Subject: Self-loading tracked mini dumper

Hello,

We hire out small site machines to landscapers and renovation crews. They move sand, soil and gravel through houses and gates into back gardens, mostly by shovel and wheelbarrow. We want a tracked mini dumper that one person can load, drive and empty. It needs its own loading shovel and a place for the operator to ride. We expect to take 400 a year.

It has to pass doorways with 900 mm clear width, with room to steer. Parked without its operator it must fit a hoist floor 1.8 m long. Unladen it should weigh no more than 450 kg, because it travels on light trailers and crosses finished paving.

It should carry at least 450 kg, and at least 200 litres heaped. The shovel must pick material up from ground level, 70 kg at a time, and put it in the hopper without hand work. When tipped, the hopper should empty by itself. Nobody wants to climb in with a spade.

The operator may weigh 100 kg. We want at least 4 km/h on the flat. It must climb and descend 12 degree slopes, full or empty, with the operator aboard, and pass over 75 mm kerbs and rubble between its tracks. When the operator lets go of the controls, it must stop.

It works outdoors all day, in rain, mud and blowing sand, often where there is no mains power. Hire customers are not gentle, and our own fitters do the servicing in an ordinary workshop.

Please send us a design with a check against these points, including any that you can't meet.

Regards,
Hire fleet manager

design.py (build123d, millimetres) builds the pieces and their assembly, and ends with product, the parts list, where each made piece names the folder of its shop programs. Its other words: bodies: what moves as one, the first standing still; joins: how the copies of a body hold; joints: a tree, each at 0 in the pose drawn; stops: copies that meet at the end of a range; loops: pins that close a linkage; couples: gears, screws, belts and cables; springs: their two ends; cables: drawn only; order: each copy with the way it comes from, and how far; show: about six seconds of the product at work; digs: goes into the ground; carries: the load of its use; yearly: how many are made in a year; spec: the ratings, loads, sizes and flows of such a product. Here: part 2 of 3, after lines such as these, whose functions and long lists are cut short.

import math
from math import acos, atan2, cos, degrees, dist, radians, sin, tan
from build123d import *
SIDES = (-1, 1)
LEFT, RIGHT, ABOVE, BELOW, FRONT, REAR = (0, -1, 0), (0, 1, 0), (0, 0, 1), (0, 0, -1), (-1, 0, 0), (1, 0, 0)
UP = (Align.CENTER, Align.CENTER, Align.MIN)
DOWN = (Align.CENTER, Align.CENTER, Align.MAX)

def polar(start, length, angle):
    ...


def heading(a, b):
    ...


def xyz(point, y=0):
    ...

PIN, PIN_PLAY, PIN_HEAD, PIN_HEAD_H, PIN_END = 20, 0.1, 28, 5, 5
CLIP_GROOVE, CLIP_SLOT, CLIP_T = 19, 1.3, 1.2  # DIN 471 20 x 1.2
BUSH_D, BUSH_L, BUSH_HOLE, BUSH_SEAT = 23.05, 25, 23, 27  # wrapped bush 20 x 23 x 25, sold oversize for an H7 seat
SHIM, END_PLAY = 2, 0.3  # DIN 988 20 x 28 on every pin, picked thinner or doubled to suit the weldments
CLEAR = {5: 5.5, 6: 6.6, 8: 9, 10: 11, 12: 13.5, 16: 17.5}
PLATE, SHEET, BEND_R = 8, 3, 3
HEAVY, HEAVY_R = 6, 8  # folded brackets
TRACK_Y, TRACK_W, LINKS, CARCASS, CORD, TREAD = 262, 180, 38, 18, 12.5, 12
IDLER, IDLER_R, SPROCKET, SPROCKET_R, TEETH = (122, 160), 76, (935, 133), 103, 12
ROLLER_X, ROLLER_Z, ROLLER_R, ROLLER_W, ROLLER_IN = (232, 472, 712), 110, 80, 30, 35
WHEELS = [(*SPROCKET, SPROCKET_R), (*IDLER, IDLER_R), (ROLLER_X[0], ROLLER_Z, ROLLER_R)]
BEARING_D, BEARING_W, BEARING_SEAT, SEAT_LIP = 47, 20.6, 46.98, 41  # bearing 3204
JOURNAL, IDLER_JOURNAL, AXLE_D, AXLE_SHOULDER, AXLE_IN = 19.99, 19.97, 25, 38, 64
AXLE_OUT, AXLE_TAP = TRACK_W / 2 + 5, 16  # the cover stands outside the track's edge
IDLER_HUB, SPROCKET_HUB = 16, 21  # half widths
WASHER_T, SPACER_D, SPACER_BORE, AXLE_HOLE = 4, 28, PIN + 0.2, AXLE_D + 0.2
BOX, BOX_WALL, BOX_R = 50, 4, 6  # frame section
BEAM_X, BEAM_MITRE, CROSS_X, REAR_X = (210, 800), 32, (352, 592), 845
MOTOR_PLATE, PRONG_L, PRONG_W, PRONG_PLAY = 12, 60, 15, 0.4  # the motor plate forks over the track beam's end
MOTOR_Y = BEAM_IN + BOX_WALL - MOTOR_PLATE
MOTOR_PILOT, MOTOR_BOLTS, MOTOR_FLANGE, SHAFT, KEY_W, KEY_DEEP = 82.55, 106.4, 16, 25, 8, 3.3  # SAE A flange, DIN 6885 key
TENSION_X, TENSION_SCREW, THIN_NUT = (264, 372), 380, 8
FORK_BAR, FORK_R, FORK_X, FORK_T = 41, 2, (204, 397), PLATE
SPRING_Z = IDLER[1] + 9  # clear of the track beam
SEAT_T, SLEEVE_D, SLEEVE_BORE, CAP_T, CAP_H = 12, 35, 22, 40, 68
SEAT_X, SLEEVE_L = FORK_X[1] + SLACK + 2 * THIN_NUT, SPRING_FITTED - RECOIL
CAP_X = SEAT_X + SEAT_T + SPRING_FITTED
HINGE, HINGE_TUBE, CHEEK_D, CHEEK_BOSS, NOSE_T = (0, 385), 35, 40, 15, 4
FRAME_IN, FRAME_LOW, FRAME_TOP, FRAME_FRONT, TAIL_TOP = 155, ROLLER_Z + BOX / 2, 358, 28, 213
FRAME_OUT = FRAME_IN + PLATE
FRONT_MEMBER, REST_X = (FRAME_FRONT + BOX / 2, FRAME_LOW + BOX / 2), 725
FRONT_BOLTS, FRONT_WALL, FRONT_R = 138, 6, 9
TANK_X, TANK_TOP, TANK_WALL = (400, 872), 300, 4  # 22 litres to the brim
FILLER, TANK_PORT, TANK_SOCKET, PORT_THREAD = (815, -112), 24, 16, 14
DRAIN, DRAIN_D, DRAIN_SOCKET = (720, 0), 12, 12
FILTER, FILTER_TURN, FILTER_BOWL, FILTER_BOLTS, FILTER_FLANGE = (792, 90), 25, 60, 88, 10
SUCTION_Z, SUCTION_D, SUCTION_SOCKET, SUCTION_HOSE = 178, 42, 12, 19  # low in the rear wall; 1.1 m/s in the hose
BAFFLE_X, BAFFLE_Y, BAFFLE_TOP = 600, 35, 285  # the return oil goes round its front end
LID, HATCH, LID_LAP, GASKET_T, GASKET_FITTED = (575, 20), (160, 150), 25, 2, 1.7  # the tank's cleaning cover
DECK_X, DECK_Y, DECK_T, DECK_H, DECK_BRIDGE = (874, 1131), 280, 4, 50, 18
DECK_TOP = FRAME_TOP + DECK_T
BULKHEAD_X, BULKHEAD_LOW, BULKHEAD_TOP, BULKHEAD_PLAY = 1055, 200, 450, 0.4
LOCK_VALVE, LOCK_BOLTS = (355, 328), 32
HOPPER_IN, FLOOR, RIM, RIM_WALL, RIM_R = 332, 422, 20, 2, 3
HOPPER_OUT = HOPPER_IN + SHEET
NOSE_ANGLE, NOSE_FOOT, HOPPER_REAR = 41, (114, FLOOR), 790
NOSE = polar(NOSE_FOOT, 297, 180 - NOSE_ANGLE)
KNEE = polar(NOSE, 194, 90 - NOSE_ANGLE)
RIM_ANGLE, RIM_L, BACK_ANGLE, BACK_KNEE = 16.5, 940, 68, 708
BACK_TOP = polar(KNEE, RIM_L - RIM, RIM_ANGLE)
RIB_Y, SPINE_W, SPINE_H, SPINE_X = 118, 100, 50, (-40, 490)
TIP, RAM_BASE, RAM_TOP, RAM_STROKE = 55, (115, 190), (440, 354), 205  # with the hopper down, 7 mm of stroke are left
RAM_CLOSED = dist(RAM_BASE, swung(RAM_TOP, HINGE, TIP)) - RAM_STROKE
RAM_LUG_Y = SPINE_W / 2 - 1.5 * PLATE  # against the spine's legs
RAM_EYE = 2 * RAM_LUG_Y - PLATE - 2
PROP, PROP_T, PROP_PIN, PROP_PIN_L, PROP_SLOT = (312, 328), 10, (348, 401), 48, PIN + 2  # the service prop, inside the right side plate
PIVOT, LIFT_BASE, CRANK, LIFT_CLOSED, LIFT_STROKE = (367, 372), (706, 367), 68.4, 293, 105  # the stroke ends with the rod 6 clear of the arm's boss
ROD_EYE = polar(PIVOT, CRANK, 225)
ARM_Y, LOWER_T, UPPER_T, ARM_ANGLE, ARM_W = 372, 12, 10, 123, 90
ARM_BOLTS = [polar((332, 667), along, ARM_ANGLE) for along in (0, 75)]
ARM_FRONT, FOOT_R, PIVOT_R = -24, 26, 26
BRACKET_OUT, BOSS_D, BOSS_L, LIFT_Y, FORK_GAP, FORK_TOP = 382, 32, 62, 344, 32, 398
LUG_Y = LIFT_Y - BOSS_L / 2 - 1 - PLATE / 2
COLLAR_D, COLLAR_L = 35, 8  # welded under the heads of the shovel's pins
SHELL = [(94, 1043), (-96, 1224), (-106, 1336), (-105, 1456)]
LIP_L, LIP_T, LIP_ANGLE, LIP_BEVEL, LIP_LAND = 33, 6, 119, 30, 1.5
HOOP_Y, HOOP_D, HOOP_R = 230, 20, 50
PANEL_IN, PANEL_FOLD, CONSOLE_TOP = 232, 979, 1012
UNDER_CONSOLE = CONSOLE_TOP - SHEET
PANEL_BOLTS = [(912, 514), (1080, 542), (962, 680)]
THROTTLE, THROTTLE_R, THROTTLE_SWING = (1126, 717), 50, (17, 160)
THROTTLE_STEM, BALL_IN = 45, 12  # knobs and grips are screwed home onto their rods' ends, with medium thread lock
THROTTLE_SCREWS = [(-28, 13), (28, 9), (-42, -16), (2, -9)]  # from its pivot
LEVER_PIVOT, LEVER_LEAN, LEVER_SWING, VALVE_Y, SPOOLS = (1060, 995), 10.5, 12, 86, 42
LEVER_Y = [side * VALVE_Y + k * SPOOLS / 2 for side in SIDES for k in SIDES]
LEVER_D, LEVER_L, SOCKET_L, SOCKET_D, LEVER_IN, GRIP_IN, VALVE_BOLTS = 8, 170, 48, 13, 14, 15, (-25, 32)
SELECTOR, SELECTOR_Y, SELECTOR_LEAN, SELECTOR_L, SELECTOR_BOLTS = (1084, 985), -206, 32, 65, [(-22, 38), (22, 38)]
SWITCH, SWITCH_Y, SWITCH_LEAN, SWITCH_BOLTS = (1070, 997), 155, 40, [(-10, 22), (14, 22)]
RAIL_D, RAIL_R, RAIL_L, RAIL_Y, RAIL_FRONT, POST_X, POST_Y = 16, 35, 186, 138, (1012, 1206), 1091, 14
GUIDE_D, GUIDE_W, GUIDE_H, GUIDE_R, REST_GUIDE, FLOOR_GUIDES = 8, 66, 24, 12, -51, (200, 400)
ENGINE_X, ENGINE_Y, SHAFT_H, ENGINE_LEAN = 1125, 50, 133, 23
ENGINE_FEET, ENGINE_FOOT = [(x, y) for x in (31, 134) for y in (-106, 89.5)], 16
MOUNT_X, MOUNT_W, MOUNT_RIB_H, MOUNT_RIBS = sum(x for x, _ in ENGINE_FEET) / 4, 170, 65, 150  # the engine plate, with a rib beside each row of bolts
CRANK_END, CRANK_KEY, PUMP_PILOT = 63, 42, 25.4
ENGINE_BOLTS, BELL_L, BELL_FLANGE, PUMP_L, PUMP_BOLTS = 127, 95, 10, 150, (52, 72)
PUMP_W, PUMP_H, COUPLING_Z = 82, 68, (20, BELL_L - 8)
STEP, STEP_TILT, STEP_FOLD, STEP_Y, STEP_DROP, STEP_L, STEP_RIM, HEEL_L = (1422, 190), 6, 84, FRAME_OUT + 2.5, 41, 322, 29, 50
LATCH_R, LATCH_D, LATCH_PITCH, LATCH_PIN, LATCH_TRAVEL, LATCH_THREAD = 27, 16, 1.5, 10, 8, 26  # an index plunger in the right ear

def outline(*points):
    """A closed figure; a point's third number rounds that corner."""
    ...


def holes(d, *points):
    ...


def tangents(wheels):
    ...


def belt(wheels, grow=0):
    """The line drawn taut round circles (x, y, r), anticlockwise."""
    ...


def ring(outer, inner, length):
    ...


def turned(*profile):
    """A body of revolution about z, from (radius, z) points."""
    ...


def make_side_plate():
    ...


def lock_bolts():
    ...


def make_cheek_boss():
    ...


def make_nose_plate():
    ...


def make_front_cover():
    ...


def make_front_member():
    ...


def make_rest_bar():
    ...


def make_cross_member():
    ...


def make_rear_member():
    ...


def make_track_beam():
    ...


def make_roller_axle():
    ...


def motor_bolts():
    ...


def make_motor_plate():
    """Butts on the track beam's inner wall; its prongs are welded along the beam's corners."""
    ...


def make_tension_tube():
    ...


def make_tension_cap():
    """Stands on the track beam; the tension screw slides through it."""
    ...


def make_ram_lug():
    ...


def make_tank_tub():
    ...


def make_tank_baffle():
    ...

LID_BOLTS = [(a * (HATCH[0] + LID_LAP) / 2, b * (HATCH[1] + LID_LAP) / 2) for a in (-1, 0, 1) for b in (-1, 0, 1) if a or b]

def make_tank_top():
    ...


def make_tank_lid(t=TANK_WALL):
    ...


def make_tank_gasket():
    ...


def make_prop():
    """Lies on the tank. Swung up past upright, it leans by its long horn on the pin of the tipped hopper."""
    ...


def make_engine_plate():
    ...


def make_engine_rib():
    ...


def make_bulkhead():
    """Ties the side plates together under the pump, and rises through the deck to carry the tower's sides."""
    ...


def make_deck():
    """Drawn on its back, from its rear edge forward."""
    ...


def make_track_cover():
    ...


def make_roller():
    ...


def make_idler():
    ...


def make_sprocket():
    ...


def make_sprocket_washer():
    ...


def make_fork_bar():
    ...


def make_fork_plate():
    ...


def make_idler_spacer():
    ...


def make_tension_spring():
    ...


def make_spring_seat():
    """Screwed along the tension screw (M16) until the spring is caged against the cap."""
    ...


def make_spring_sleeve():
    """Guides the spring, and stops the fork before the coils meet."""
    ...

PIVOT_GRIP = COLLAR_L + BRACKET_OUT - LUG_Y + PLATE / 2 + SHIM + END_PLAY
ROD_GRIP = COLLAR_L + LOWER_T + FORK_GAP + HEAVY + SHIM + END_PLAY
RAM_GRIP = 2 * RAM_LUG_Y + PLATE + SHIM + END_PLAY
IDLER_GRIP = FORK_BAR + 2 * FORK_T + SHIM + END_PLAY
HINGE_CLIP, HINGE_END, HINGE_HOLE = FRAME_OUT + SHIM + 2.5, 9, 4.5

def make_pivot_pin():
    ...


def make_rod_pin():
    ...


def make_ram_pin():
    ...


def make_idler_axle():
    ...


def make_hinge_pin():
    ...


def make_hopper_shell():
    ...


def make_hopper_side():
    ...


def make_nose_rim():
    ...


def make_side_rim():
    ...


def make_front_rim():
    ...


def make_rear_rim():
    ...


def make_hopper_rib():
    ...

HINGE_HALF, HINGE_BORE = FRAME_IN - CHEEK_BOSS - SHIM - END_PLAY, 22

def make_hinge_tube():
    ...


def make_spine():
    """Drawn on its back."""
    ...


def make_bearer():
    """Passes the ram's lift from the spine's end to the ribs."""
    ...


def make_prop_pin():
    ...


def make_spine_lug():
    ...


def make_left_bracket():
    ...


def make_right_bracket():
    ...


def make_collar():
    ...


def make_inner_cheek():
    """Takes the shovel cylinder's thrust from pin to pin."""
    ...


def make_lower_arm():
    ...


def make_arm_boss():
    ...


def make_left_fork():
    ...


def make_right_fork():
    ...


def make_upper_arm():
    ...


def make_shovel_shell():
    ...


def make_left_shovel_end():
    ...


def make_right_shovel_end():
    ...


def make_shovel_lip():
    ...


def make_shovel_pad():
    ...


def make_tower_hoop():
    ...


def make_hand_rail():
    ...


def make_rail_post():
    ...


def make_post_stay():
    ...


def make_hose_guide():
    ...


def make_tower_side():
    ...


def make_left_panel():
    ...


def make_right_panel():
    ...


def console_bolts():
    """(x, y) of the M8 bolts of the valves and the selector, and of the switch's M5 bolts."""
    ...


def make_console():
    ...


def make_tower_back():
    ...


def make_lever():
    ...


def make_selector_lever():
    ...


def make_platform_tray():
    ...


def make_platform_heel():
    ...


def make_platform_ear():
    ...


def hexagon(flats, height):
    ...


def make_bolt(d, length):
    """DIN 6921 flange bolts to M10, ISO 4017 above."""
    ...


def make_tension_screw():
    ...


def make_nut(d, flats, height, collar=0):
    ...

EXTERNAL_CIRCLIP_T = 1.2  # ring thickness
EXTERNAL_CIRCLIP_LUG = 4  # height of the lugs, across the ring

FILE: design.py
EXTERNAL_CIRCLIP_B = 2.6  # ring's width opposite the gap
EXTERNAL_CIRCLIP_HOLE = 2  # plier holes
EXTERNAL_CIRCLIP_WIDE = 4  # width of a lug, along the ring
EXTERNAL_CIRCLIP_GROOVE = 19  # groove diameter
EXTERNAL_CIRCLIP_GAP = 3.6  # gap between the lugs, fitted

def make_external_circlip_ring():
    inner = EXTERNAL_CIRCLIP_GROOVE / 2  # it sits on the groove's floor
    across = EXTERNAL_CIRCLIP_GAP / 2 + EXTERNAL_CIRCLIP_WIDE / 2  # from the middle to a plier hole
    with BuildPart() as ring:
        with BuildSketch() as flat:
            with Locations((0, 0.2 * EXTERNAL_CIRCLIP_B)):
                Circle(inner + 0.8 * EXTERNAL_CIRCLIP_B)  # off centre: the ring thins towards its lugs
            with Locations((-across, -0.6 * inner), (across, -0.6 * inner)):
                Rectangle(EXTERNAL_CIRCLIP_WIDE, inner + EXTERNAL_CIRCLIP_LUG, align=(Align.CENTER, Align.MAX))
            Circle(inner + EXTERNAL_CIRCLIP_LUG, mode=Mode.INTERSECT)
            Circle(inner, mode=Mode.SUBTRACT)
            Rectangle(EXTERNAL_CIRCLIP_GAP, inner + 2 * EXTERNAL_CIRCLIP_LUG, align=(Align.CENTER, Align.MAX), mode=Mode.SUBTRACT)
            fillet(flat.vertices(), 0.15 * EXTERNAL_CIRCLIP_B)
            down = math.sqrt((inner + EXTERNAL_CIRCLIP_LUG - EXTERNAL_CIRCLIP_HOLE) ** 2 - across**2)
            with Locations((-across, -down), (across, -down)):
                Circle(EXTERNAL_CIRCLIP_HOLE / 2, mode=Mode.SUBTRACT)  # for the pliers
        extrude(amount=EXTERNAL_CIRCLIP_T)
    return ring.part


INTERNAL_CIRCLIP_T = 1.75  # ring thickness
INTERNAL_CIRCLIP_LUG = 6.4  # height of the lugs, across the ring
INTERNAL_CIRCLIP_B = 4.4  # ring's width opposite the gap
INTERNAL_CIRCLIP_HOLE = 2.5  # plier holes
INTERNAL_CIRCLIP_GROOVE = 49.5  # groove diameter
INTERNAL_CIRCLIP_GAP = 7.3  # gap between the lugs, fitted


def make_internal_circlip_ring():
    outer = INTERNAL_CIRCLIP_GROOVE / 2  # it presses on the groove's floor
    reach, across = outer - INTERNAL_CIRCLIP_LUG + INTERNAL_CIRCLIP_HOLE, INTERNAL_CIRCLIP_GAP / 2 + INTERNAL_CIRCLIP_HOLE  # a plier hole from the middle of the ring, and of the gap
    turn = math.asin(across / reach)
    with BuildPart() as ring:
        with BuildSketch() as flat:
            Circle(outer + INTERNAL_CIRCLIP_B)
            with Locations((0, -0.2 * INTERNAL_CIRCLIP_B)):
                Circle(outer - 0.8 * INTERNAL_CIRCLIP_B, mode=Mode.SUBTRACT)  # off centre: the ring thins towards its lugs
            with Locations(Location((0, 0, 0), (0, 0, math.degrees(turn)))):
                with Locations((-INTERNAL_CIRCLIP_GAP / 4, -outer)):
                    Rectangle(2 * INTERNAL_CIRCLIP_HOLE + INTERNAL_CIRCLIP_GAP / 2, 2 * INTERNAL_CIRCLIP_LUG)
            mirror(about=Plane.YZ)
            Circle(outer, mode=Mode.INTERSECT)
            Rectangle(INTERNAL_CIRCLIP_GAP, 2 * outer, align=(Align.CENTER, Align.MAX), mode=Mode.SUBTRACT)
            fillet(flat.vertices(), 0.2 * INTERNAL_CIRCLIP_B)
            with Locations(*[(side * across, -reach * math.cos(turn)) for side in (-1, 1)]):
                Circle(INTERNAL_CIRCLIP_HOLE / 2, mode=Mode.SUBTRACT)  # for the pliers
        extrude(amount=INTERNAL_CIRCLIP_T)
    return ring.part


R_CLIP_D = 4  # wire diameter
R_CLIP_L = 78  # length overall
R_CLIP_PIN = 20  # diameter of the pin that the drawn clip sits on


def make_r_clip_clip():
    grip = (R_CLIP_PIN + R_CLIP_D) / 2 + 0.05  # the wire's middle, round the pin
    loop, bend = 2.4 * R_CLIP_D, 2 * R_CLIP_D
    # the bends before and behind the pin have their centres at (-x, y) and (x, y); the loop's is at (back, loop)
    y = 3.2 * R_CLIP_D
    x = math.sqrt((grip + bend) ** 2 - y ** 2)
    back = -x - math.sqrt((bend + loop) ** 2 - (y - loop) ** 2)
    f, g = loop / (loop + bend), grip / (grip + bend)
    tip = R_CLIP_L + back - loop - R_CLIP_D / 2
    with BuildPart() as clip:
        with BuildLine() as wire:
            Line((tip, 0), (back, 0))
            a = TangentArc((back, 0), (back + f * (-x - back), loop + f * (y - loop)), tangent=(-1, 0))
            b = TangentArc(a @ 1, (-g * x, g * y), tangent=a % 1)
            c = TangentArc(b @ 1, (g * x, g * y), tangent=b % 1)
            TangentArc(c @ 1, (x + 0.77 * bend, y - 0.64 * bend), tangent=c % 1)  # the lip
        with BuildSketch(Plane((tip, 0, 0), z_dir=(-1, 0, 0))):
            Circle(R_CLIP_D / 2)
        sweep(path=wire.line)
        chamfer(clip.faces().filter_by(Plane.YZ).sort_by(Axis.X)[-1].edges(), 0.2 * R_CLIP_D)
    return clip.part


PARALLEL_KEY_B = 8  # width
PARALLEL_KEY_H = 7  # height
PARALLEL_KEY_L = 32  # length over the round ends
PARALLEL_KEY_CHAMFER = 0.3  # chamfer of the long edges


def make_parallel_key_key():
    with BuildPart() as key:
        with BuildSketch():
            SlotOverall(PARALLEL_KEY_L, PARALLEL_KEY_B)
        extrude(amount=PARALLEL_KEY_H)
        chamfer(key.faces().sort_by(Axis.Z)[0].edges() + key.faces().sort_by(Axis.Z)[-1].edges(), PARALLEL_KEY_CHAMFER)
    return key.part


KEY_SEAT = Plane((SHAFT / 2 - 4, 0, 0), x_dir=(0, 0, 1), z_dir=(1, 0, 0)).location  # in a 25 mm shaft along z


def keyway(z):
    with BuildSketch(Plane(up(z) * KEY_SEAT), mode=Mode.PRIVATE) as slot:
        SlotOverall(PARALLEL_KEY_L, KEY_W)
    extrude(slot.sketch, amount=KEY_W, mode=Mode.SUBTRACT)


def make_ball_knob():
    with BuildPart() as knob:
        with Locations((0, 0, 10)):
            Sphere(12.5)
        split(bisect_by=Plane.XY)
        Hole(3, BALL_IN)
    return knob.part


def make_star_knob():
    with BuildPart() as knob:
        with BuildSketch(Plane.XY.offset(13)) as star:
            Circle(20)
            with PolarLocations(22.4, 7):
                Circle(6, mode=Mode.SUBTRACT)
            fillet(star.vertices(), 2.4)
        extrude(amount=13)
        fillet(knob.faces().sort_by(Axis.Z)[-1].edges(), 2)
        Cylinder(7, 13, align=UP)
        Hole(LEVER_D / 2, GRIP_IN)
    return knob.part


def make_latch():
    with BuildPart() as latch:
        add(hexagon(19, 8))
        Cylinder(LATCH_D / 2, LATCH_THREAD, align=DOWN)
        Hole(LATCH_PIN / 2 + 0.03)
    return latch.part


def make_latch_pin():
    r, tip = LATCH_PIN / 2, -LATCH_THREAD - LATCH_TRAVEL
    return turned((0, tip), (r - 0.8, tip), (r, tip + 0.8), (r, 8.3), (9.5, 8.3), (9.5, 18, 6), (15.5, 25, 3), (15.5, 37, 8), (0, 37))


def make_grip():
    return turned((LEVER_D / 2, 0), (6.5, 0), (9, 46, 3), (0, 46), (0, GRIP_IN), (LEVER_D / 2, GRIP_IN))


# ---------------------------------------------------------------- bought: track
def make_track():
    """Drawn flat in side view, its width along z. Link 0 lies where the lower run meets the sprocket."""
    cord, half, skin = belt(WHEELS, CORD), TRACK_W / 2, CARCASS - CORD

    def links(phase):
        places = [(k + phase) / LINKS for k in range(LINKS)]
        return [Plane(cord @ u, x_dir=cord % u, z_dir=(cord % u).cross(Vector(0, 0, 1))).location for u in places]

    zigzag = [(-3, 14), (5, 32), (-5, 50), (4, 70), (-2, half - 1)]  # tread
    with BuildPart() as lug:
        for z, w in ((skin - 5, 24), (skin + TREAD, 7)):
            with BuildSketch(Plane.XY.offset(z)):
                Polygon(*[(x + w, y) for x, y in zigzag], *[(x - w, y) for x, y in zigzag[::-1]])
        loft(ruled=True)
    with BuildPart() as horn:
        for z, length, width in ((3 - CORD, 22, 14), (-20 - CORD, 10, 8)):
            with BuildSketch(Plane.XY.offset(z)):
                Rectangle(length, width)
        loft(ruled=True)
    with BuildPart() as band:
        with BuildSketch(Plane.XY.offset(-half)):
            add(Face(belt(WHEELS, CARCASS)))
            add(Face(belt(WHEELS)), mode=Mode.SUBTRACT)
        extrude(amount=TRACK_W)
        with Locations(*links(0)):
            Box(30, 26, 40, mode=Mode.SUBTRACT)  # sprocket holes
    horns = [at * Pos(0, side * 21) * horn.part for at in links(0.5) for side in SIDES]
    lugs = [at * lug.part for at in links(0.25)] + [at * Rot(0, 0, 180) * lug.part for at in links(0.75)]
    return split(band.part + (horns + lugs), Plane.ZX)  # flat on the ground


# ---------------------------------------------------------------- bought: hydraulics
NIPPLE, TAIL_FOOT = 18, 20


def nipples(*ports):
    """A hose nipple at each (point, direction)."""
    with Locations(*[Plane(point, z_dir=way).location for point, way in ports]):
        add(hexagon(17, NIPPLE))


def bored(d, depth, *points):
    with Locations(*points):
        Hole(d / 2, depth)


def hose_tail(point, way):
    """The barbed tail of the suction hose; its last NIPPLE mm begin at the point."""
    with Locations(Plane(point, z_dir=way).offset(-TAIL_FOOT).location):
        add(hexagon(27, 8))
        Cylinder(SUCTION_HOSE / 2, TAIL_FOOT + NIPPLE, align=UP)


LIFT_RAM = dict(closed=LIFT_CLOSED, stroke=LIFT_STROKE, rod=20, nose=233, base=BOSS_L, eye=FORK_GAP - 2)
TIP_RAM = dict(closed=RAM_CLOSED, stroke=RAM_STROKE, rod=25, nose=320, base=RAM_EYE, eye=RAM_EYE)
BORE, BARREL, RAM_FLOOR, PISTON = 40, 48, 40, 28


def ram_ports(ram):
    return [((0, BARREL / 2 - 2, z), RIGHT) for z in (RAM_FLOOR + 20, RAM_FLOOR + PISTON + ram["stroke"] + 12)]

def make_barrel(ram):
    """Along z from its base pin, which lies along y; the ports face +y."""
    gland, nose, r = RAM_FLOOR + PISTON + ram["stroke"], ram["nose"], BARREL / 2
    with BuildPart() as barrel:
        add(turned((0, 14), (13, 14), (r, RAM_FLOOR), (r, nose - 3), (r - 3, nose - 3), (r - 3, nose), (ram["rod"] / 2 + 0.05, nose), (ram["rod"] / 2 + 0.05, gland),
                   (BORE / 2, gland), (BORE / 2, RAM_FLOOR), (0, RAM_FLOOR)))
        nipples(*ram_ports(ram))
        with Locations(Rot(90, 0, 0)):
            Cylinder(17, ram["base"])
            Hole(PIN / 2)
    return barrel.part


def make_rod(ram):
    """Along -z from its eye, which has a grease nipple."""
    tail = RAM_FLOOR - ram["closed"]
    with BuildPart() as rod:
        add(turned((0, tail), (BORE / 2 - 0.05, tail), (BORE / 2 - 0.05, tail + PISTON), (ram["rod"] / 2, tail + PISTON), (ram["rod"] / 2, 0), (0, 0)))
        add(turned((0, 16), (4, 16), (4, 21), (2.5, 22), (3.2, 26), (1.6, 28), (0, 28)))
        with Locations(Rot(90, 0, 0)):
            Cylinder(18, ram["eye"])
            Hole(PIN / 2)
    return rod.part


MOTOR_PORTS, SHAFT_SEAT = [((42, 0, z), REAR) for z in (-97, -125)], TRACK_Y - SPROCKET_HUB - MOTOR_Y

def make_motor():
    """On its flange face, the shaft toward +z."""
    with BuildPart() as motor:
        with BuildSketch():
            add(Face(belt([(0, 0, 46), (0, MOTOR_BOLTS / 2, 14)])))
            mirror(about=Plane.XZ)
            holes(CLEAR[12], *[(0, k * MOTOR_BOLTS / 2) for k in SIDES])
        extrude(amount=-MOTOR_FLANGE)
        add(turned((0, 6), (MOTOR_PILOT / 2, 6), (MOTOR_PILOT / 2, -1), (37, -1), (37, -60), (45, -70), (45, -145, 5), (0, -145)))
        Cylinder(15.1, 60, mode=Mode.SUBTRACT)
        nipples(*MOTOR_PORTS)
    return motor.part


def make_motor_shaft():
    end = SHAFT_SEAT + 2 * SPROCKET_HUB - 1
    with BuildPart() as shaft:
        add(turned((0, -30), (15, -30), (15, SHAFT_SEAT), (SHAFT / 2 - 0.01, SHAFT_SEAT), (SHAFT / 2 - 0.01, end), (4, end), (4, end - 20), (0, end - 20)))
        keyway(SHAFT_SEAT + SPROCKET_HUB)
    return shaft.part


VALVE_LOW, SELECTOR_H = -120, 70
VALVE_WORK = [((x, k * SPOOLS / 2, VALVE_LOW), BELOW) for k in SIDES for x in (-18, 24)]
VALVE_FEED = [((-36, k * y, z), FRONT) for y, z in ((32, -62), (14, -98)) for k in SIDES]  # two inlets, the carry-over, the tank port
SELECTOR_PORTS = [((x, y, UNDER_CONSOLE - SELECTOR[1] - SELECTOR_H), BELOW) for y in (-1, 27, 55) for x in (18, -18)]


def lever_pocket(y, width, leans, stem):
    with BuildSketch(Plane.XZ.offset(-y), mode=Mode.PRIVATE) as pocket:
        Circle(10.1)
        for lean in leans:
            Rectangle(stem, 40, rotation=-lean, align=(Align.CENTER, Align.MIN))
    extrude(pocket.sketch, amount=width / 2, both=True, mode=Mode.SUBTRACT)


def make_valve():
    """On its lever axis: two spools, each with two work ports below; spring caps and relief valve are left off."""
    top = UNDER_CONSOLE - LEVER_PIVOT[1]
    with BuildPart() as valve:
        with Locations((4, 0, VALVE_LOW)):
            Box(80, 92, top - VALVE_LOW, align=UP)
        fillet(valve.edges().filter_by(Axis.Z), 6)
        for k in SIDES:
            lever_pocket(k * SPOOLS / 2, 14.4, (LEVER_LEAN - LEVER_SWING, LEVER_LEAN + LEVER_SWING), SOCKET_D)
        bored(8, 16, *[(x, 0, top) for x in VALVE_BOLTS])
        nipples(*VALVE_WORK, *VALVE_FEED)
    return valve.part


def make_socket(length):
    with BuildPart() as socket:
        Cylinder(10, 14, rotation=(90, 0, 0))
        Cylinder(SOCKET_D / 2, length, align=UP)
        bored(LEVER_D, LEVER_IN + 2, (0, 0, length))
    return socket.part


def make_selector():
    top = UNDER_CONSOLE - SELECTOR[1]
    with BuildPart() as selector:
        with Locations((0, 27, top)):
            Box(70, 78, SELECTOR_H, align=DOWN)
        lever_pocket(0, 14.4, (-SELECTOR_LEAN, -12, 12, SELECTOR_LEAN), SOCKET_D)
        bored(8, 16, *[(x, y, top) for x, y in SELECTOR_BOLTS])
        nipples(*SELECTOR_PORTS)
    return selector.part


TEE = (630, 0, FLOOR - 12)
TEE_PORTS = [port for k in (-14, 14) for port in (((-25, k, -3), FRONT), ((-k, -25, -3), LEFT), ((-k, 25, -3), RIGHT))]
LOCK_PORTS = [((26 * way[0], y, 17), way) for way in (FRONT, REAR) for y in (-14, 14)]


def make_tee_block():
    """Parts the shovel's two lines between its cylinders."""
    with BuildPart() as tee:
        Box(50, 50, 24)
        nipples(*TEE_PORTS)
    return tee.part


def make_lock_valve():
    """On its back face, z outward."""
    with BuildPart() as valve:
        Box(52, 48, 34, align=UP)
        bored(CLEAR[6], 34, *[(k * LOCK_BOLTS / 2, -12, 34) for k in SIDES])
        nipples(*LOCK_PORTS)
    return valve.part


FILTER_PORTS, SUCTION_PORT = [((36, k * 15, 28), REAR) for k in SIDES], ((0, 0, 2 + TAIL_FOOT), ABOVE)


def make_filler():
    """Screws into the tank socket, onto its own seal."""
    return turned((0, -115), (10, -115), (10, -PORT_THREAD), (TANK_PORT / 2, -PORT_THREAD), (TANK_PORT / 2, 0), (16, 0), (16, 8), (25, 10), (25, 40, 4), (0, 40))


def make_filter():
    """Its flange is bolted on the tank and its bowl hangs in the oil; the element comes out through its cap."""
    with BuildPart() as body:
        with BuildSketch():
            add(Face(belt([(0, 0, 38), (0, FILTER_BOLTS / 2, 10)])))
            mirror(about=Plane.XZ)
            holes(CLEAR[6], *[(0, k * FILTER_BOLTS / 2) for k in SIDES])
        extrude(amount=FILTER_FLANGE)
        add(turned((0, -110), (FILTER_BOWL / 2, -110, 8), (FILTER_BOWL / 2, 0), (34, 0), (34, 50, 4), (0, 50)))
        add(hexagon(24, 58))
        add(block(0, 36, -28, 28, 4, 42, 2))
        nipples(*FILTER_PORTS)
    return body.part


def make_strainer():
    """Screws into the suction socket from outside, onto its own seal; its tail lies on its axis."""
    r = SUCTION_D / 2
    with BuildPart() as strainer:
        add(turned((0, -120), (r - 2, -120), (r - 2, -SUCTION_SOCKET), (r, -SUCTION_SOCKET), (r, 0), (0, 0)))
        add(hexagon(50, 10))
        hose_tail(*SUCTION_PORT)
    return strainer.part


def make_drain_plug():
    with BuildPart() as plug:
        add(hexagon(17, 8))
        Cylinder(DRAIN_D / 2, DRAIN_SOCKET, align=DOWN)
    return plug.part


# ---------------------------------------------------------------- bought: engine and pump, on the crankshaft at the engine's flange
CYLINDER = Plane((73, 0, 0), x_dir=(1, 0, 0), z_dir=(0, -cos(radians(ENGINE_LEAN)), sin(radians(ENGINE_LEAN))))
FLANGE = Plane((0, 0, 0), x_dir=(0, 0, 1), z_dir=(-1, 0, 0))  # z toward the pump
ENGINE_HOLES = [polar((0, 0), ENGINE_BOLTS / 2, 45 + 90 * k) for k in range(4)]
PUMP_HOLES = [(a * PUMP_BOLTS[0] / 2, b * PUMP_BOLTS[1] / 2) for a in SIDES for b in SIDES]  # European group 1 flange
PUMP_INLET, PUMP_PORTS = ((-PUMP_H / 2 - TAIL_FOOT, 0, BELL_L + 32), FRONT), [((PUMP_H / 2, 0, BELL_L + z), REAR) for z in (32, 104)]


def block(x0, x1, y0, y1, z0, z1, r):
    with BuildPart() as body:
        with Locations((x0, y0, z0)):
            Box(x1 - x0, y1 - y0, z1 - z0, align=Align.MIN)
        fillet(body.edges(), r)
    return body.part


def make_engine_block():
    with BuildPart() as engine:
        add(block(8, 140, -85, 90, -80, 95, 20))
        add(block(22, 138, -80, 70, -125, -50, 10))  # sump
        with Locations((82, -9, -SHAFT_H)):
            Box(126, 222, ENGINE_FOOT, align=UP)
        bored(CLEAR[10], ENGINE_FOOT, *[(x, y, -SHAFT_H) for x, y in ENGINE_FEET])
        with Locations(CYLINDER):
            Cylinder(44, 215, align=UP)
            with Locations(*[(0, 0, 125 + 14 * k) for k in range(6)]):
                Box(112, 108, 4)  # cooling fins
            with Locations((0, 0, 232)):
                Box(100, 100, 46)  # head
        add(block(118, 172, -255, -200, 86, 120, 8))  # carburettor
        add(block(130, 172, -230, -205, 110, 186, 4))  # governor bracket
        with Locations((146, -234, 58)):
            add(turned((0, 0), (19, 0, 6), (19, 30), (0, 30)))  # float bowl
            add(hexagon(12, -7))
        with Locations((80, -195, 130)):
            Cylinder(16, 65, align=UP)  # exhaust pipe
        with Locations(FLANGE):
            Cylinder(76, 10, align=DOWN)
            bored(8, 18, *ENGINE_HOLES)
            Hole(SHAFT / 2 + 0.1, 30)
    return engine.part


def make_engine_rocker_cover():
    with BuildPart() as cover:
        with BuildSketch(CYLINDER.offset(255)):
            add(outline((-42, -46, 18), (42, -46, 18), (42, 15, 25), (0, 52, 25), (-42, 15, 25)))
        extrude(amount=26, taper=8)
        with Locations(CYLINDER.offset(281)):
            Cylinder(20, 6, mode=Mode.SUBTRACT)
            add(hexagon(12, 7).moved(Pos(0, 0, -3)))
    return cover.part


def make_engine_covers():
    with BuildPart() as covers:
        with BuildSketch(Plane.YZ.offset(140)):
            add(Face(belt([(0, 0, 108), (-140, 75, 50)])))
        extrude(amount=52)  # fan shroud
        with Locations(Location((192, 0, 0), (0, 90, 0))):
            Cone(82, 70, 38, align=UP)  # recoil starter
            with Locations((-82, 0, 20)):
                Box(24, 70, 18)  # its handle
        add(block(20, 195, -70, 135, 95, 270, 25))  # fuel tank
        with Locations((110, 30, 270)):
            Cylinder(32, 20, align=UP)
        add(block(172, 208, -255, -150, 96, 200, 5))  # air inlet
        add(block(173, 218, -257, -150, 94, 98, 1))
        add(block(200, 233, -254, -246, 114, 126, 3.5))  # choke lever, fixed
        with BuildSketch(Plane.XY.offset(190)):
            with Locations((194, -199)):
                RectangleRounded(92, 148, 34)
        extrude(amount=110, taper=5)  # air cleaner
        fillet(covers.faces().sort_by(Axis.Z)[-1].edges(), 20)
    return covers.part


def make_engine_silencer():
    with BuildPart() as silencer:
        add(block(25, 140, -252, -135, 195, 298, 12))
        with Locations(*[(x, -194, 254) for x in range(110, 141, 10)]):
            add(block(-1.5, 1.5, -65, 65, -55, 55, 1))  # wire guard
        with Locations(*[(80, -194, z) for z in range(212, 290, 18)]):
            Box(118, 126, 4)
    return silencer.part


def make_crankshaft():
    with BuildPart() as shaft:
        with Locations((0, 0, -30)):
            Cylinder(SHAFT / 2, CRANK_END + 30, align=UP)
        keyway(CRANK_KEY)
    return shaft.part


def make_coupling():
    """Two hubs and a rubber spider: keyed to the crankshaft, slotted for the pump's tang."""
    z0, z1 = COUPLING_Z
    with BuildPart() as coupling:
        add(turned((SHAFT / 2, z0), (26, z0), (26, z1), (0, z1), (0, CRANK_END), (SHAFT / 2, CRANK_END)))
        with Locations((0, 0, z0)):
            Box(SHAFT / 2 + KEY_DEEP, KEY_W, CRANK_END - z0, align=(Align.MIN, Align.CENTER, Align.MIN), mode=Mode.SUBTRACT)
        with Locations((0, 0, z1)):
            Box(14, 8, 14, align=DOWN, mode=Mode.SUBTRACT)
    return coupling.part


def make_bell_housing():
    with BuildPart() as bell:
        add(turned((34, 0), (76, 0), (76, BELL_FLANGE), (50, BELL_FLANGE), (52, BELL_L), (PUMP_PILOT / 2, BELL_L), (PUMP_PILOT / 2, BELL_L - 5), (34, BELL_L - 5)))
        bored(CLEAR[8], BELL_FLANGE, *[(*p, BELL_FLANGE) for p in ENGINE_HOLES])
        bored(6, 16, *[(*p, BELL_L) for p in PUMP_HOLES])
    return bell.part


def make_pump():
    with BuildPart() as pump:
        with BuildSketch(Plane.XY.offset(BELL_L)):
            RectangleRounded(70, 90, 8)
            holes(CLEAR[6], *PUMP_HOLES)
        extrude(amount=12)
        with BuildSketch(Plane.XY.offset(BELL_L)):
            RectangleRounded(PUMP_H, PUMP_W, 12)
            with Locations(*PUMP_HOLES):
                RectangleRounded(22, 22, 8, mode=Mode.SUBTRACT)
        extrude(amount=PUMP_L)
        with Locations((0, 0, BELL_L)):
            Cylinder(PUMP_PILOT / 2 - 0.02, 4, align=DOWN)
        bored(14.2, 20, (0, 0, BELL_L))
        nipples(*PUMP_PORTS)
        hose_tail(*PUMP_INLET)
    return pump.part


def make_pump_shaft():
    with BuildPart() as shaft:
        with Locations((0, 0, COUPLING_Z[1])):
            Cylinder(7, BELL_L + 20 - COUPLING_Z[1], align=UP)
            Box(13.9, 7.9, 13, align=DOWN)
    return shaft.part


def make_throttle():
    """Behind the panel, z outward; a friction washer inside keeps the setting."""
    with BuildPart() as throttle:
        with BuildSketch():
            add(Face(belt([(0, 0, 40), (*THROTTLE_SCREWS[2], 8)])))
        extrude(amount=-14)
        bored(5, 9, *THROTTLE_SCREWS)
        bored(10.1, 4, (0, 0, -14))
    return throttle.part


def make_throttle_lever():
    with BuildPart() as lever:
        with BuildSketch(Plane.XY.offset(-14)):
            add(Face(belt([(0, 0, 12), (THROTTLE_R, 0, 6)])))
        extrude(amount=-4)
        with Locations((0, 0, -14)):
            Cylinder(5, 4, align=UP)
            with Locations((THROTTLE_R, 0)):
                Cylinder(3, 14 + THROTTLE_STEM, align=UP)
    return lever.part


def make_switch():
    top = UNDER_CONSOLE - SWITCH[1]
    with BuildPart() as switch:
        with Locations((2, 9, top)):
            Box(44, 40, 34, align=DOWN)
        lever_pocket(0, 8.4, (0, SWITCH_LEAN / 2, SWITCH_LEAN), 6)
        bored(5, 9, *[(x, y, top) for x, y in SWITCH_BOLTS])
    return switch.part


def make_switch_lever():
    with BuildPart() as lever:
        Cylinder(10, 8, rotation=(90, 0, 0))
        Cylinder(3, 100, align=UP)
        with Locations((0, 0, 100)):
            Sphere(6)
    return lever.part


# ---------------------------------------------------------------- places
def pair(y, point=(0, 0)):
    return [Pos(point[0], side * y, point[1]) for side in SIDES]


def across(point, y, way):
    """At a side-view point, with z toward +y or -y."""
    return Pos(xyz(point, y)) * Rot(-90 * way, 0, 0)


def outward(y, *points):
    """Left copies first, then right ones, each with z pointing away from the middle."""
    return [across(point, side * y, side) for side in SIDES for point in points]


def inward(y, *points):
    return [across(point, side * y, -side) for side in SIDES for point in points]


def aimed(point, angle, y=0):
    """At a side-view point, with z at that angle above +x."""
    return Pos(xyz(point, y)) * Rot(0, 90 - angle, 0)


def up(z):
    return Pos(0, 0, z)


FLIP = Rot(180, 0, 0)
TRACKS = [side * TRACK_Y for side in SIDES]
AXLES = outward(TRACK_Y, *[(x, ROLLER_Z) for x in ROLLER_X])
STUBS = [axle * turn for axle in AXLES for turn in (Pos(), FLIP)]
IDLERS = outward(TRACK_Y, IDLER)
MOTORS = outward(MOTOR_Y, SPROCKET)
SHAFTS = [motor * Rot(0, 0, -side * tangents(WHEELS)[-1]) for motor, side in zip(MOTORS, SIDES)]
ENGINE = Pos(ENGINE_X, ENGINE_Y, TAIL_TOP + SHAFT_H)
DRIVE = ENGINE * FLANGE.location
LIFT_ANGLE, RAM_ANGLE = heading(LIFT_BASE, ROD_EYE), heading(RAM_BASE, RAM_TOP)
LIFT_BARRELS = [aimed(LIFT_BASE, LIFT_ANGLE, side * LIFT_Y) * Rot(0, 0, 90 + 90 * side) for side in SIDES]
RAM_BARREL = aimed(RAM_BASE, RAM_ANGLE) * Rot(0, 0, 180)
PIVOT_PINS, ROD_PINS = outward(BRACKET_OUT + COLLAR_L, PIVOT, LIFT_BASE), outward(ARM_Y + COLLAR_L, ROD_EYE)
RAM_PINS = [across(point, -RAM_LUG_Y - PLATE / 2, -1) for point in (RAM_BASE, RAM_TOP)]
IDLER_PINS = [at * up(FORK_BAR / 2 + FORK_T) for at in IDLERS]
HINGE_PIN = across(HINGE, 0, 1)
LEVERS = [aimed(LEVER_PIVOT, 90 - LEVER_LEAN, y) for y in LEVER_Y]
SELECTOR_AT, SELECTOR_SOCKET = aimed(SELECTOR, 90 - SELECTOR_LEAN, SELECTOR_Y), 38
THROTTLE_AT = across(THROTTLE, -PANEL_IN, -1)
THROTTLE_ARM = THROTTLE_AT * Rot(0, 0, THROTTLE_SWING[0])
VALVES, SELECTOR_BODY = pair(VALVE_Y, LEVER_PIVOT), Pos(xyz(SELECTOR, SELECTOR_Y))
FILTER_AT, SUCTION_AT = Pos(*FILTER, TANK_TOP) * Rot(0, 0, FILTER_TURN), aimed((TANK_X[1] + SUCTION_SOCKET, SUCTION_Z), 0)
LID_AT, PROP_Y = Pos(*LID, TANK_TOP + GASKET_FITTED), FRAME_IN - 2.5 - PROP_T / 2
DRAIN_AT, GUIDE_Y = Pos(*DRAIN, FRAME_LOW) * FLIP, -RIB_Y - PLATE - 2 - GUIDE_W / 2
LOCK_AT = across(LOCK_VALVE, -FRAME_OUT, -1)
PLATFORM = Pos(xyz(STEP)) * Rot(0, -STEP_TILT, 0)
LATCH_AT = PLATFORM * across((-LATCH_R, 0), FRAME_OUT + 0.5 + LATCH_THREAD, 1)
RIM_Y = HOPPER_OUT + RIM / 2

if __name__ == "__main__":
    side_plate, cheek_boss, cross_member, track_beam, roller_axle = make_side_plate(), make_cheek_boss(), make_cross_member(), make_track_beam(), make_roller_axle()
    motor_plate, tension_tube, tension_cap, ram_lug, track_cover = make_motor_plate(), make_tension_tube(), make_tension_cap(), make_ram_lug(), make_track_cover()
    roller, idler, sprocket, sprocket_washer, track = make_roller(), make_idler(), make_sprocket(), make_sprocket_washer(), make_track()
    fork_bar, fork_plate, spacer, spring, spring_seat, sleeve = make_fork_bar(), make_fork_plate(), make_idler_spacer(), make_tension_spring(), make_spring_seat(), make_spring_sleeve()
    pivot_pin, rod_pin, ram_pin, idler_axle = make_pivot_pin(), make_rod_pin(), make_ram_pin(), make_idler_axle()
    hopper_side, nose_rim, side_rim, rib, spine_lug = make_hopper_side(), make_nose_rim(), make_side_rim(), make_hopper_rib(), make_spine_lug()
    inner_cheek, lower_arm, arm_boss, upper_arm, pad = make_inner_cheek(), make_lower_arm(), make_arm_boss(), make_upper_arm(), make_shovel_pad()
    hoop, tower_side, post, lever, ear = make_tower_hoop(), make_tower_side(), make_rail_post(), make_lever(), make_platform_ear()
    motor, motor_shaft, key, barrel, rod = make_motor(), make_motor_shaft(), make_parallel_key_key(), make_barrel(LIFT_RAM), make_rod(LIFT_RAM)

    valve, socket, grip, bush = make_valve(), make_socket(SOCKET_L), make_grip(), ring(BUSH_D, PIN, BUSH_L)
    guide, collar, shim, engine_rib = make_hose_guide(), make_collar(), ring(28, PIN + 0.1, SHIM), make_engine_rib()
    inner_ring, outer_ring = ring(29, PIN, BEARING_W), ring(BEARING_D, 29.1, BEARING_W)

    circlip, bore_clip, r_clip = make_external_circlip_ring(), make_internal_circlip_ring(), make_r_clip_clip()
    m5x10, m6x16, m6x20, m6x40, m8x16, m8x25, m10x40 = (make_bolt(*size) for size in ((5, 10), (6, 16), (6, 20), (6, 40), (8, 16), (8, 25), (10, 40)))
    m12x35, m12x40, m12x45, tension_screw = make_bolt(12, 35), make_bolt(12, 40), make_bolt(12, 45), make_tension_screw()
    nut6, nut10 = make_nut(6, 10, 5.2, 1.8), make_nut(10, 16, 8.4, 3)
    nut8, nut12, nut16, washer12 = make_nut(8, 13, 6.8), make_nut(12, 18, 10.8, 3.6), make_nut(16, 24, THIN_NUT), ring(24, 13, 2.5)
    bearings = [at * up(AXLE_SHOULDER) for at in STUBS] + [at * up(-BEARING_W / 2) for at in IDLERS]
    grips = [*[(at, PIVOT_GRIP) for at in PIVOT_PINS], *[(at, ROD_GRIP) for at in ROD_PINS], *[(at, RAM_GRIP) for at in RAM_PINS], *[(at, IDLER_GRIP) for at in IDLER_PINS]]
    assembly = Compound(children=[
        *[at * side_plate for at in pair(FRAME_IN + PLATE / 2)],  # Side plate
        *[at * cheek_boss for at in inward(FRAME_IN, HINGE)],  # Cheek boss
        Pos() * make_nose_plate(),  # Nose plate-1
        Pos() * make_front_cover(),  # Front cover-1
        across(FRONT_MEMBER, 0, -1) * make_front_member(),  # Front member-1
        across((REST_X, FRAME_TOP - BOX / 2), 0, -1) * make_rest_bar(),  # Rest bar-1
        *[across((x, ROLLER_Z), 0, -1) * cross_member for x in CROSS_X],  # Cross member
        across((REAR_X, ROLLER_Z), 0, -1) * make_rear_member(),  # Rear member-1
        *[at * track_beam for at in pair(TRACK_Y, (0, ROLLER_Z))],  # Track beam
        *[at * roller_axle for at in AXLES],  # Roller axle
        *[at * motor_plate for at in pair(MOTOR_Y + MOTOR_PLATE / 2)],  # Motor plate
        *[aimed((sum(TENSION_X) / 2, IDLER[1]), 0, y) * tension_tube for y in TRACKS],  # Tension tube
        *[Pos(CAP_X + CAP_T / 2, y, FRAME_LOW) * tension_cap for y in TRACKS],  # Tension cap
        *[at * ram_lug for at in pair(RAM_LUG_Y)],  # Ram lug
        Pos() * make_tank_tub(),  # Tank tub-1
        Pos(0, BAFFLE_Y, 0) * make_tank_baffle(),  # Tank baffle-1
        up(TANK_TOP) * make_tank_top(),  # Tank top-1
        Pos(*LID, TANK_TOP) * make_tank_gasket(),  # Tank gasket-1
        LID_AT * make_tank_lid(),  # Tank lid-1
        Pos(xyz(PROP, PROP_Y)) * make_prop(),  # Prop-1
        ENGINE * up(-SHAFT_H) * make_engine_plate(),  # Engine plate-1
        *[Pos(ENGINE_X + MOUNT_X + k * MOUNT_RIBS / 2, 0, TAIL_TOP - PLATE) * engine_rib for k in SIDES],  # Engine rib
        Pos(BULKHEAD_X, 0, 0) * make_bulkhead(),  # Bulkhead-1
        Pos(DECK_X[1], 0, DECK_TOP) * Rot(0, 180, 0) * make_deck(),  # Deck-1
        *[at * hoop for at in pair(HOOP_Y)],  # Tower hoop
        *[at * tower_side for at in pair(PANEL_IN - SHEET / 2)],  # Tower side
        Pos() * make_console(),  # Console-1
        Pos() * make_tower_back(),  # Tower back-1
        Pos() * make_post_stay(),  # Post stay-1
        *[at * post for at in pair(POST_Y)],  # Rail post
        Pos(xyz(RAIL_FRONT)) * Rot(0, LEVER_LEAN, 0) * make_hand_rail(),  # Hand rail-1
        Pos() * make_left_panel(),  # Left panel-1
        Pos() * make_right_panel(),  # Right panel-1
        *[at * track_cover for at in pair(TRACK_Y + AXLE_OUT + SHEET / 2)],  # Track cover
        *[at * up(ROLLER_IN) * roller for at in STUBS],  # Roller
        *[at * idler for at in IDLERS],  # Idler
        *[at * idler_axle for at in IDLER_PINS],  # Idler axle
        *[at * turn * up(BEARING_W / 2) * spacer for at in IDLERS for turn in (Pos(), FLIP)],  # Idler spacer
        *[aimed((FORK_X[0], IDLER[1]), 0, y) * fork_bar for y in TRACKS],  # Fork bar
        *[Pos(0, y, 0) * at * fork_plate for y in TRACKS for at in pair((FORK_BAR + FORK_T) / 2, IDLER)],  # Fork plate
        *[aimed((SEAT_X + SEAT_T, SPRING_Z), 0, y) * spring for y in TRACKS],  # Tension spring
        *[aimed((SEAT_X, SPRING_Z), 0, y) * spring_seat for y in TRACKS],  # Spring seat
        *[aimed((SEAT_X + SEAT_T, SPRING_Z), 0, y) * sleeve for y in TRACKS],  # Spring sleeve
        *[at * up(SHAFT_SEAT + SPROCKET_HUB) * sprocket for at in SHAFTS],  # Sprocket
        *[at * up(SHAFT_SEAT + 2 * SPROCKET_HUB) * sprocket_washer for at in SHAFTS],  # Sprocket washer
        Pos() * make_hopper_shell(),  # Hopper shell-1
        *[at * hopper_side for at in pair(HOPPER_IN + SHEET / 2)],  # Hopper side
        *[aimed(KNEE, 270 - NOSE_ANGLE, side * RIM_Y) * Pos(-RIM / 2, 0, 0) * nose_rim for side in SIDES],  # Nose rim
        *[aimed(KNEE, RIM_ANGLE, side * RIM_Y) * Rot(0, 0, 180) * Pos(-RIM / 2, 0, 0) * side_rim for side in SIDES],  # Side rim
        aimed(NOSE, 90 - NOSE_ANGLE) * Pos(RIM / 2, 0, -RIM / 2) * Rot(90, 0, 0) * make_front_rim(),  # Front rim-1
        aimed(BACK_TOP, BACK_ANGLE) * Pos(RIM / 2, 0, -RIM / 2) * Rot(90, 0, 0) * make_rear_rim(),  # Rear rim-1
        *[at * rib for at in pair(RIB_Y)],  # Hopper rib
        across(HINGE, 0, -1) * make_hinge_tube(),  # Hinge tube-1
        up(FLOOR) * FLIP * make_spine(),  # Spine-1
        Pos(SPINE_X[1], 0, FLOOR) * make_bearer(),  # Bearer-1
        across(PROP_PIN, RIB_Y + PLATE / 2, 1) * make_prop_pin(),  # Prop pin-1
        Pos(REST_X, REST_GUIDE, FRAME_TOP) * guide,  # Hose guide-1
        *[Pos(x, GUIDE_Y, FLOOR) * FLIP * guide for x in FLOOR_GUIDES],  # Hopper hose guide
        *[at * spine_lug for at in pair(RAM_LUG_Y, RAM_TOP)],  # Spine lug
        Pos() * make_left_bracket(),  # Left bracket-1
        Pos() * make_right_bracket(),  # Right bracket-1
        *[at * up(-COLLAR_L) * collar for at in PIVOT_PINS],  # Bracket collar
        *[at * inner_cheek for at in pair(LUG_Y)],  # Inner cheek
        *[at * lower_arm for at in pair(ARM_Y - LOWER_T / 2)],  # Lower arm
        *[at * arm_boss for at in outward(LIFT_Y - BOSS_L / 2, PIVOT)],  # Arm boss
        *[at * up(-COLLAR_L) * collar for at in ROD_PINS],  # Arm collar
        Pos() * make_left_fork(),  # Left fork-1
        Pos() * make_right_fork(),  # Right fork-1
        *[at * upper_arm for at in pair(ARM_Y + UPPER_T / 2)],  # Upper arm
        Pos() * make_shovel_shell(),  # Shovel shell-1
        Pos() * make_left_shovel_end(),  # Left shovel end-1
        Pos() * make_right_shovel_end(),  # Right shovel end-1
        Pos(xyz(SHELL[-1])) * Rot(0, -LIP_ANGLE, 0) * FLIP * make_shovel_lip(),  # Shovel lip-1
        *[Pos(ARM_FRONT + PLATE / 2, 0, 0) * Rot(0, 0, 90 - 90 * side) * pad for side in SIDES],  # Shovel pad
        HINGE_PIN * make_hinge_pin(),  # Hinge pin-1
        *[at * pivot_pin for at in PIVOT_PINS],  # Pivot pin
        *[at * rod_pin for at in ROD_PINS],  # Rod pin
        *[at * ram_pin for at in RAM_PINS],  # Ram pin
        *[at * up(SOCKET_L - LEVER_IN) * lever for at in LEVERS],  # Lever
        SELECTOR_AT * up(SELECTOR_SOCKET - LEVER_IN) * make_selector_lever(),  # Selector lever-1
        PLATFORM * Pos(HEEL_L, 0, -STEP_DROP - SHEET) * make_platform_tray(),  # Platform tray-1
        PLATFORM * up(-STEP_DROP) * make_platform_heel(),  # Platform heel-1
        *[PLATFORM * at * ear for at in pair(STEP_Y + HEAVY / 2)],  # Platform ear
        *[across((0, 0), y, -1) * track for y in TRACKS],  # Track
        *[at * inner_ring for at in bearings],  # Bearing inner ring
        *[at * outer_ring for at in bearings],  # Bearing outer ring
        *[at * bush for at in inward(HINGE_HALF, HINGE) + inward(LIFT_Y + BOSS_L / 2, PIVOT) + outward(LIFT_Y - BOSS_L / 2, PIVOT)],  # Bush
        *[at * up(AXLE_SHOULDER + BEARING_W + 0.05) * circlip for at in STUBS],  # Circlip
        *[at * up(-length - CLIP_T - 0.05) * circlip for at, length in grips],  # Circlip
        *[at * up(BEARING_W + 0.05) * bore_clip for at in bearings],  # Bore circlip
        *[at * shim for at in inward(FRAME_IN - CHEEK_BOSS, HINGE) + outward(FRAME_OUT, HINGE)],  # Shim
        *[at * up(-length) * shim for at, length in grips],  # Shim
        *[HINGE_PIN * up(side * HINGE_CLIP) * Rot(0, 0, 90) * r_clip for side in SIDES],  # R-clip
        *[at * motor for at in MOTORS],  # Track motor
        *[at * motor_shaft for at in SHAFTS],  # Motor shaft
        *[at * up(SHAFT_SEAT + SPROCKET_HUB) * KEY_SEAT * key for at in SHAFTS],  # Key
        *[at * barrel for at in LIFT_BARRELS],  # Shovel cylinder barrel
        *[aimed(ROD_EYE, LIFT_ANGLE, side * LIFT_Y) * rod for side in SIDES],  # Shovel cylinder rod
        RAM_BARREL * make_barrel(TIP_RAM),  # Tipping cylinder barrel-1
        aimed(RAM_TOP, RAM_ANGLE) * make_rod(TIP_RAM),  # Tipping cylinder rod-1
        Pos(TEE) * make_tee_block(),  # Tee block-1
        LOCK_AT * make_lock_valve(),  # Load-holding valve-1
        *[at * valve for at in VALVES],  # Control valve
        *[at * socket for at in LEVERS],  # Valve lever socket
        *[at * up(SOCKET_L) * nut8 for at in LEVERS],  # Nut M8
        *[at * up(SOCKET_L - LEVER_IN + LEVER_L - GRIP_IN) * grip for at in LEVERS],  # Grip
        SELECTOR_BODY * make_selector(),  # Speed selector-1
        SELECTOR_AT * make_socket(SELECTOR_SOCKET),  # Selector socket-1
        SELECTOR_AT * up(SELECTOR_SOCKET) * nut8,  # Nut M8-5
        SELECTOR_AT * up(SELECTOR_SOCKET - LEVER_IN + SELECTOR_L - GRIP_IN) * make_star_knob(),  # Star knob-1
        THROTTLE_AT * make_throttle(),  # Throttle control-1
        THROTTLE_ARM * make_throttle_lever(),  # Throttle lever-1
        THROTTLE_ARM * Pos(THROTTLE_R, 0, THROTTLE_STEM - BALL_IN) * make_ball_knob(),  # Ball knob-1
        Pos(xyz(SWITCH, SWITCH_Y)) * make_switch(),  # Stop switch-1
        aimed(SWITCH, 90 - SWITCH_LEAN, SWITCH_Y) * make_switch_lever(),  # Stop switch lever-1
        LATCH_AT * make_latch(),  # Latch-1
        LATCH_AT * make_latch_pin(),  # Latch pin-1
        PLATFORM * across((-LATCH_R, 0), STEP_Y + HEAVY, 1) * nut16,  # Latch nut-1
        Pos(*FILLER, TANK_TOP + TANK_SOCKET) * make_filler(),  # Filler breather-1
        FILTER_AT * make_filter(),  # Return filter-1
        SUCTION_AT * make_strainer(),  # Suction strainer-1
        Pos(*FILLER, TANK_TOP) * ring(36, TANK_PORT, TANK_SOCKET),  # Tank socket-1

        SUCTION_AT * up(-SUCTION_SOCKET) * ring(56, SUCTION_D, SUCTION_SOCKET),  # Suction socket-1
        DRAIN_AT * ring(24, DRAIN_D, DRAIN_SOCKET),  # Drain socket-1
        DRAIN_AT * up(DRAIN_SOCKET) * make_drain_plug(),  # Drain plug-1
        ENGINE * make_engine_block(),  # Engine block-1

        ENGINE * make_engine_covers(),  # Engine covers-1
        ENGINE * make_engine_silencer(),  # Engine silencer-1
        ENGINE * make_engine_rocker_cover(),  # Engine rocker cover-1
        DRIVE * make_crankshaft(),  # Crankshaft-1
        DRIVE * up(CRANK_KEY) * KEY_SEAT * key,  # Key-3
        DRIVE * make_coupling(),  # Coupling-1
        DRIVE * make_bell_housing(),  # Bell housing-1
        DRIVE * make_pump(),  # Pump-1
        DRIVE * make_pump_shaft(),  # Pump shaft-1
        *[THROTTLE_AT * Pos(*p, SHEET) * m5x10 for p in THROTTLE_SCREWS],  # Bolt M5x10
        *[Pos(*p, CONSOLE_TOP) * m5x10 for p in console_bolts()[1]],  # Bolt M5x10
        *[at * m6x16 for at in outward(PANEL_IN + SHEET, *PANEL_BOLTS)],  # Bolt M6x16
        *[Pos(FRONT_MEMBER[0], side * FRONT_BOLTS, FRAME_LOW - SHEET) * FLIP * m6x16 for side in SIDES],  # Bolt M6x16
        *[LID_AT * Pos(*p, TANK_WALL) * m6x16 for p in LID_BOLTS],  # Bolt M6x16
        *[FILTER_AT * Pos(0, k * FILTER_BOLTS / 2, FILTER_FLANGE) * m6x16 for k in SIDES],  # Bolt M6x16
        *[DRIVE * Pos(*p, BELL_L + 12) * m6x20 for p in PUMP_HOLES],  # Bolt M6x20
        *[across(p, -FRAME_OUT - 34, -1) * m6x40 for p in lock_bolts()],  # Bolt M6x40
        *[at * m8x16 for at in outward(TRACK_Y + AXLE_OUT + SHEET, *[(x, ROLLER_Z) for x in ROLLER_X[::2]])],  # Bolt M8x16
        *[Pos(*p, CONSOLE_TOP) * m8x16 for p in console_bolts()[0]],  # Bolt M8x16
        *[at * up(SHAFT_SEAT + 2 * SPROCKET_HUB + WASHER_T) * m8x16 for at in SHAFTS],  # Bolt M8x16
        *[DRIVE * Pos(*p, BELL_FLANGE) * m8x25 for p in ENGINE_HOLES],  # Bolt M8x25
        *[ENGINE * Pos(*p, -SHAFT_H - PLATE) * FLIP * m10x40 for p in ENGINE_FEET],  # Bolt M10x40
        *[at * m12x35 for at in outward(STEP_Y + HEAVY, STEP)],  # Bolt M12x35
        *[at * m12x40 for at in inward(ARM_Y - LOWER_T, *ARM_BOLTS) + [across(PROP, FRAME_OUT, 1)]],  # Bolt M12x40
        *[at * m12x45 for at in outward(MOTOR_Y + MOTOR_PLATE, *motor_bolts())],  # Bolt M12x45
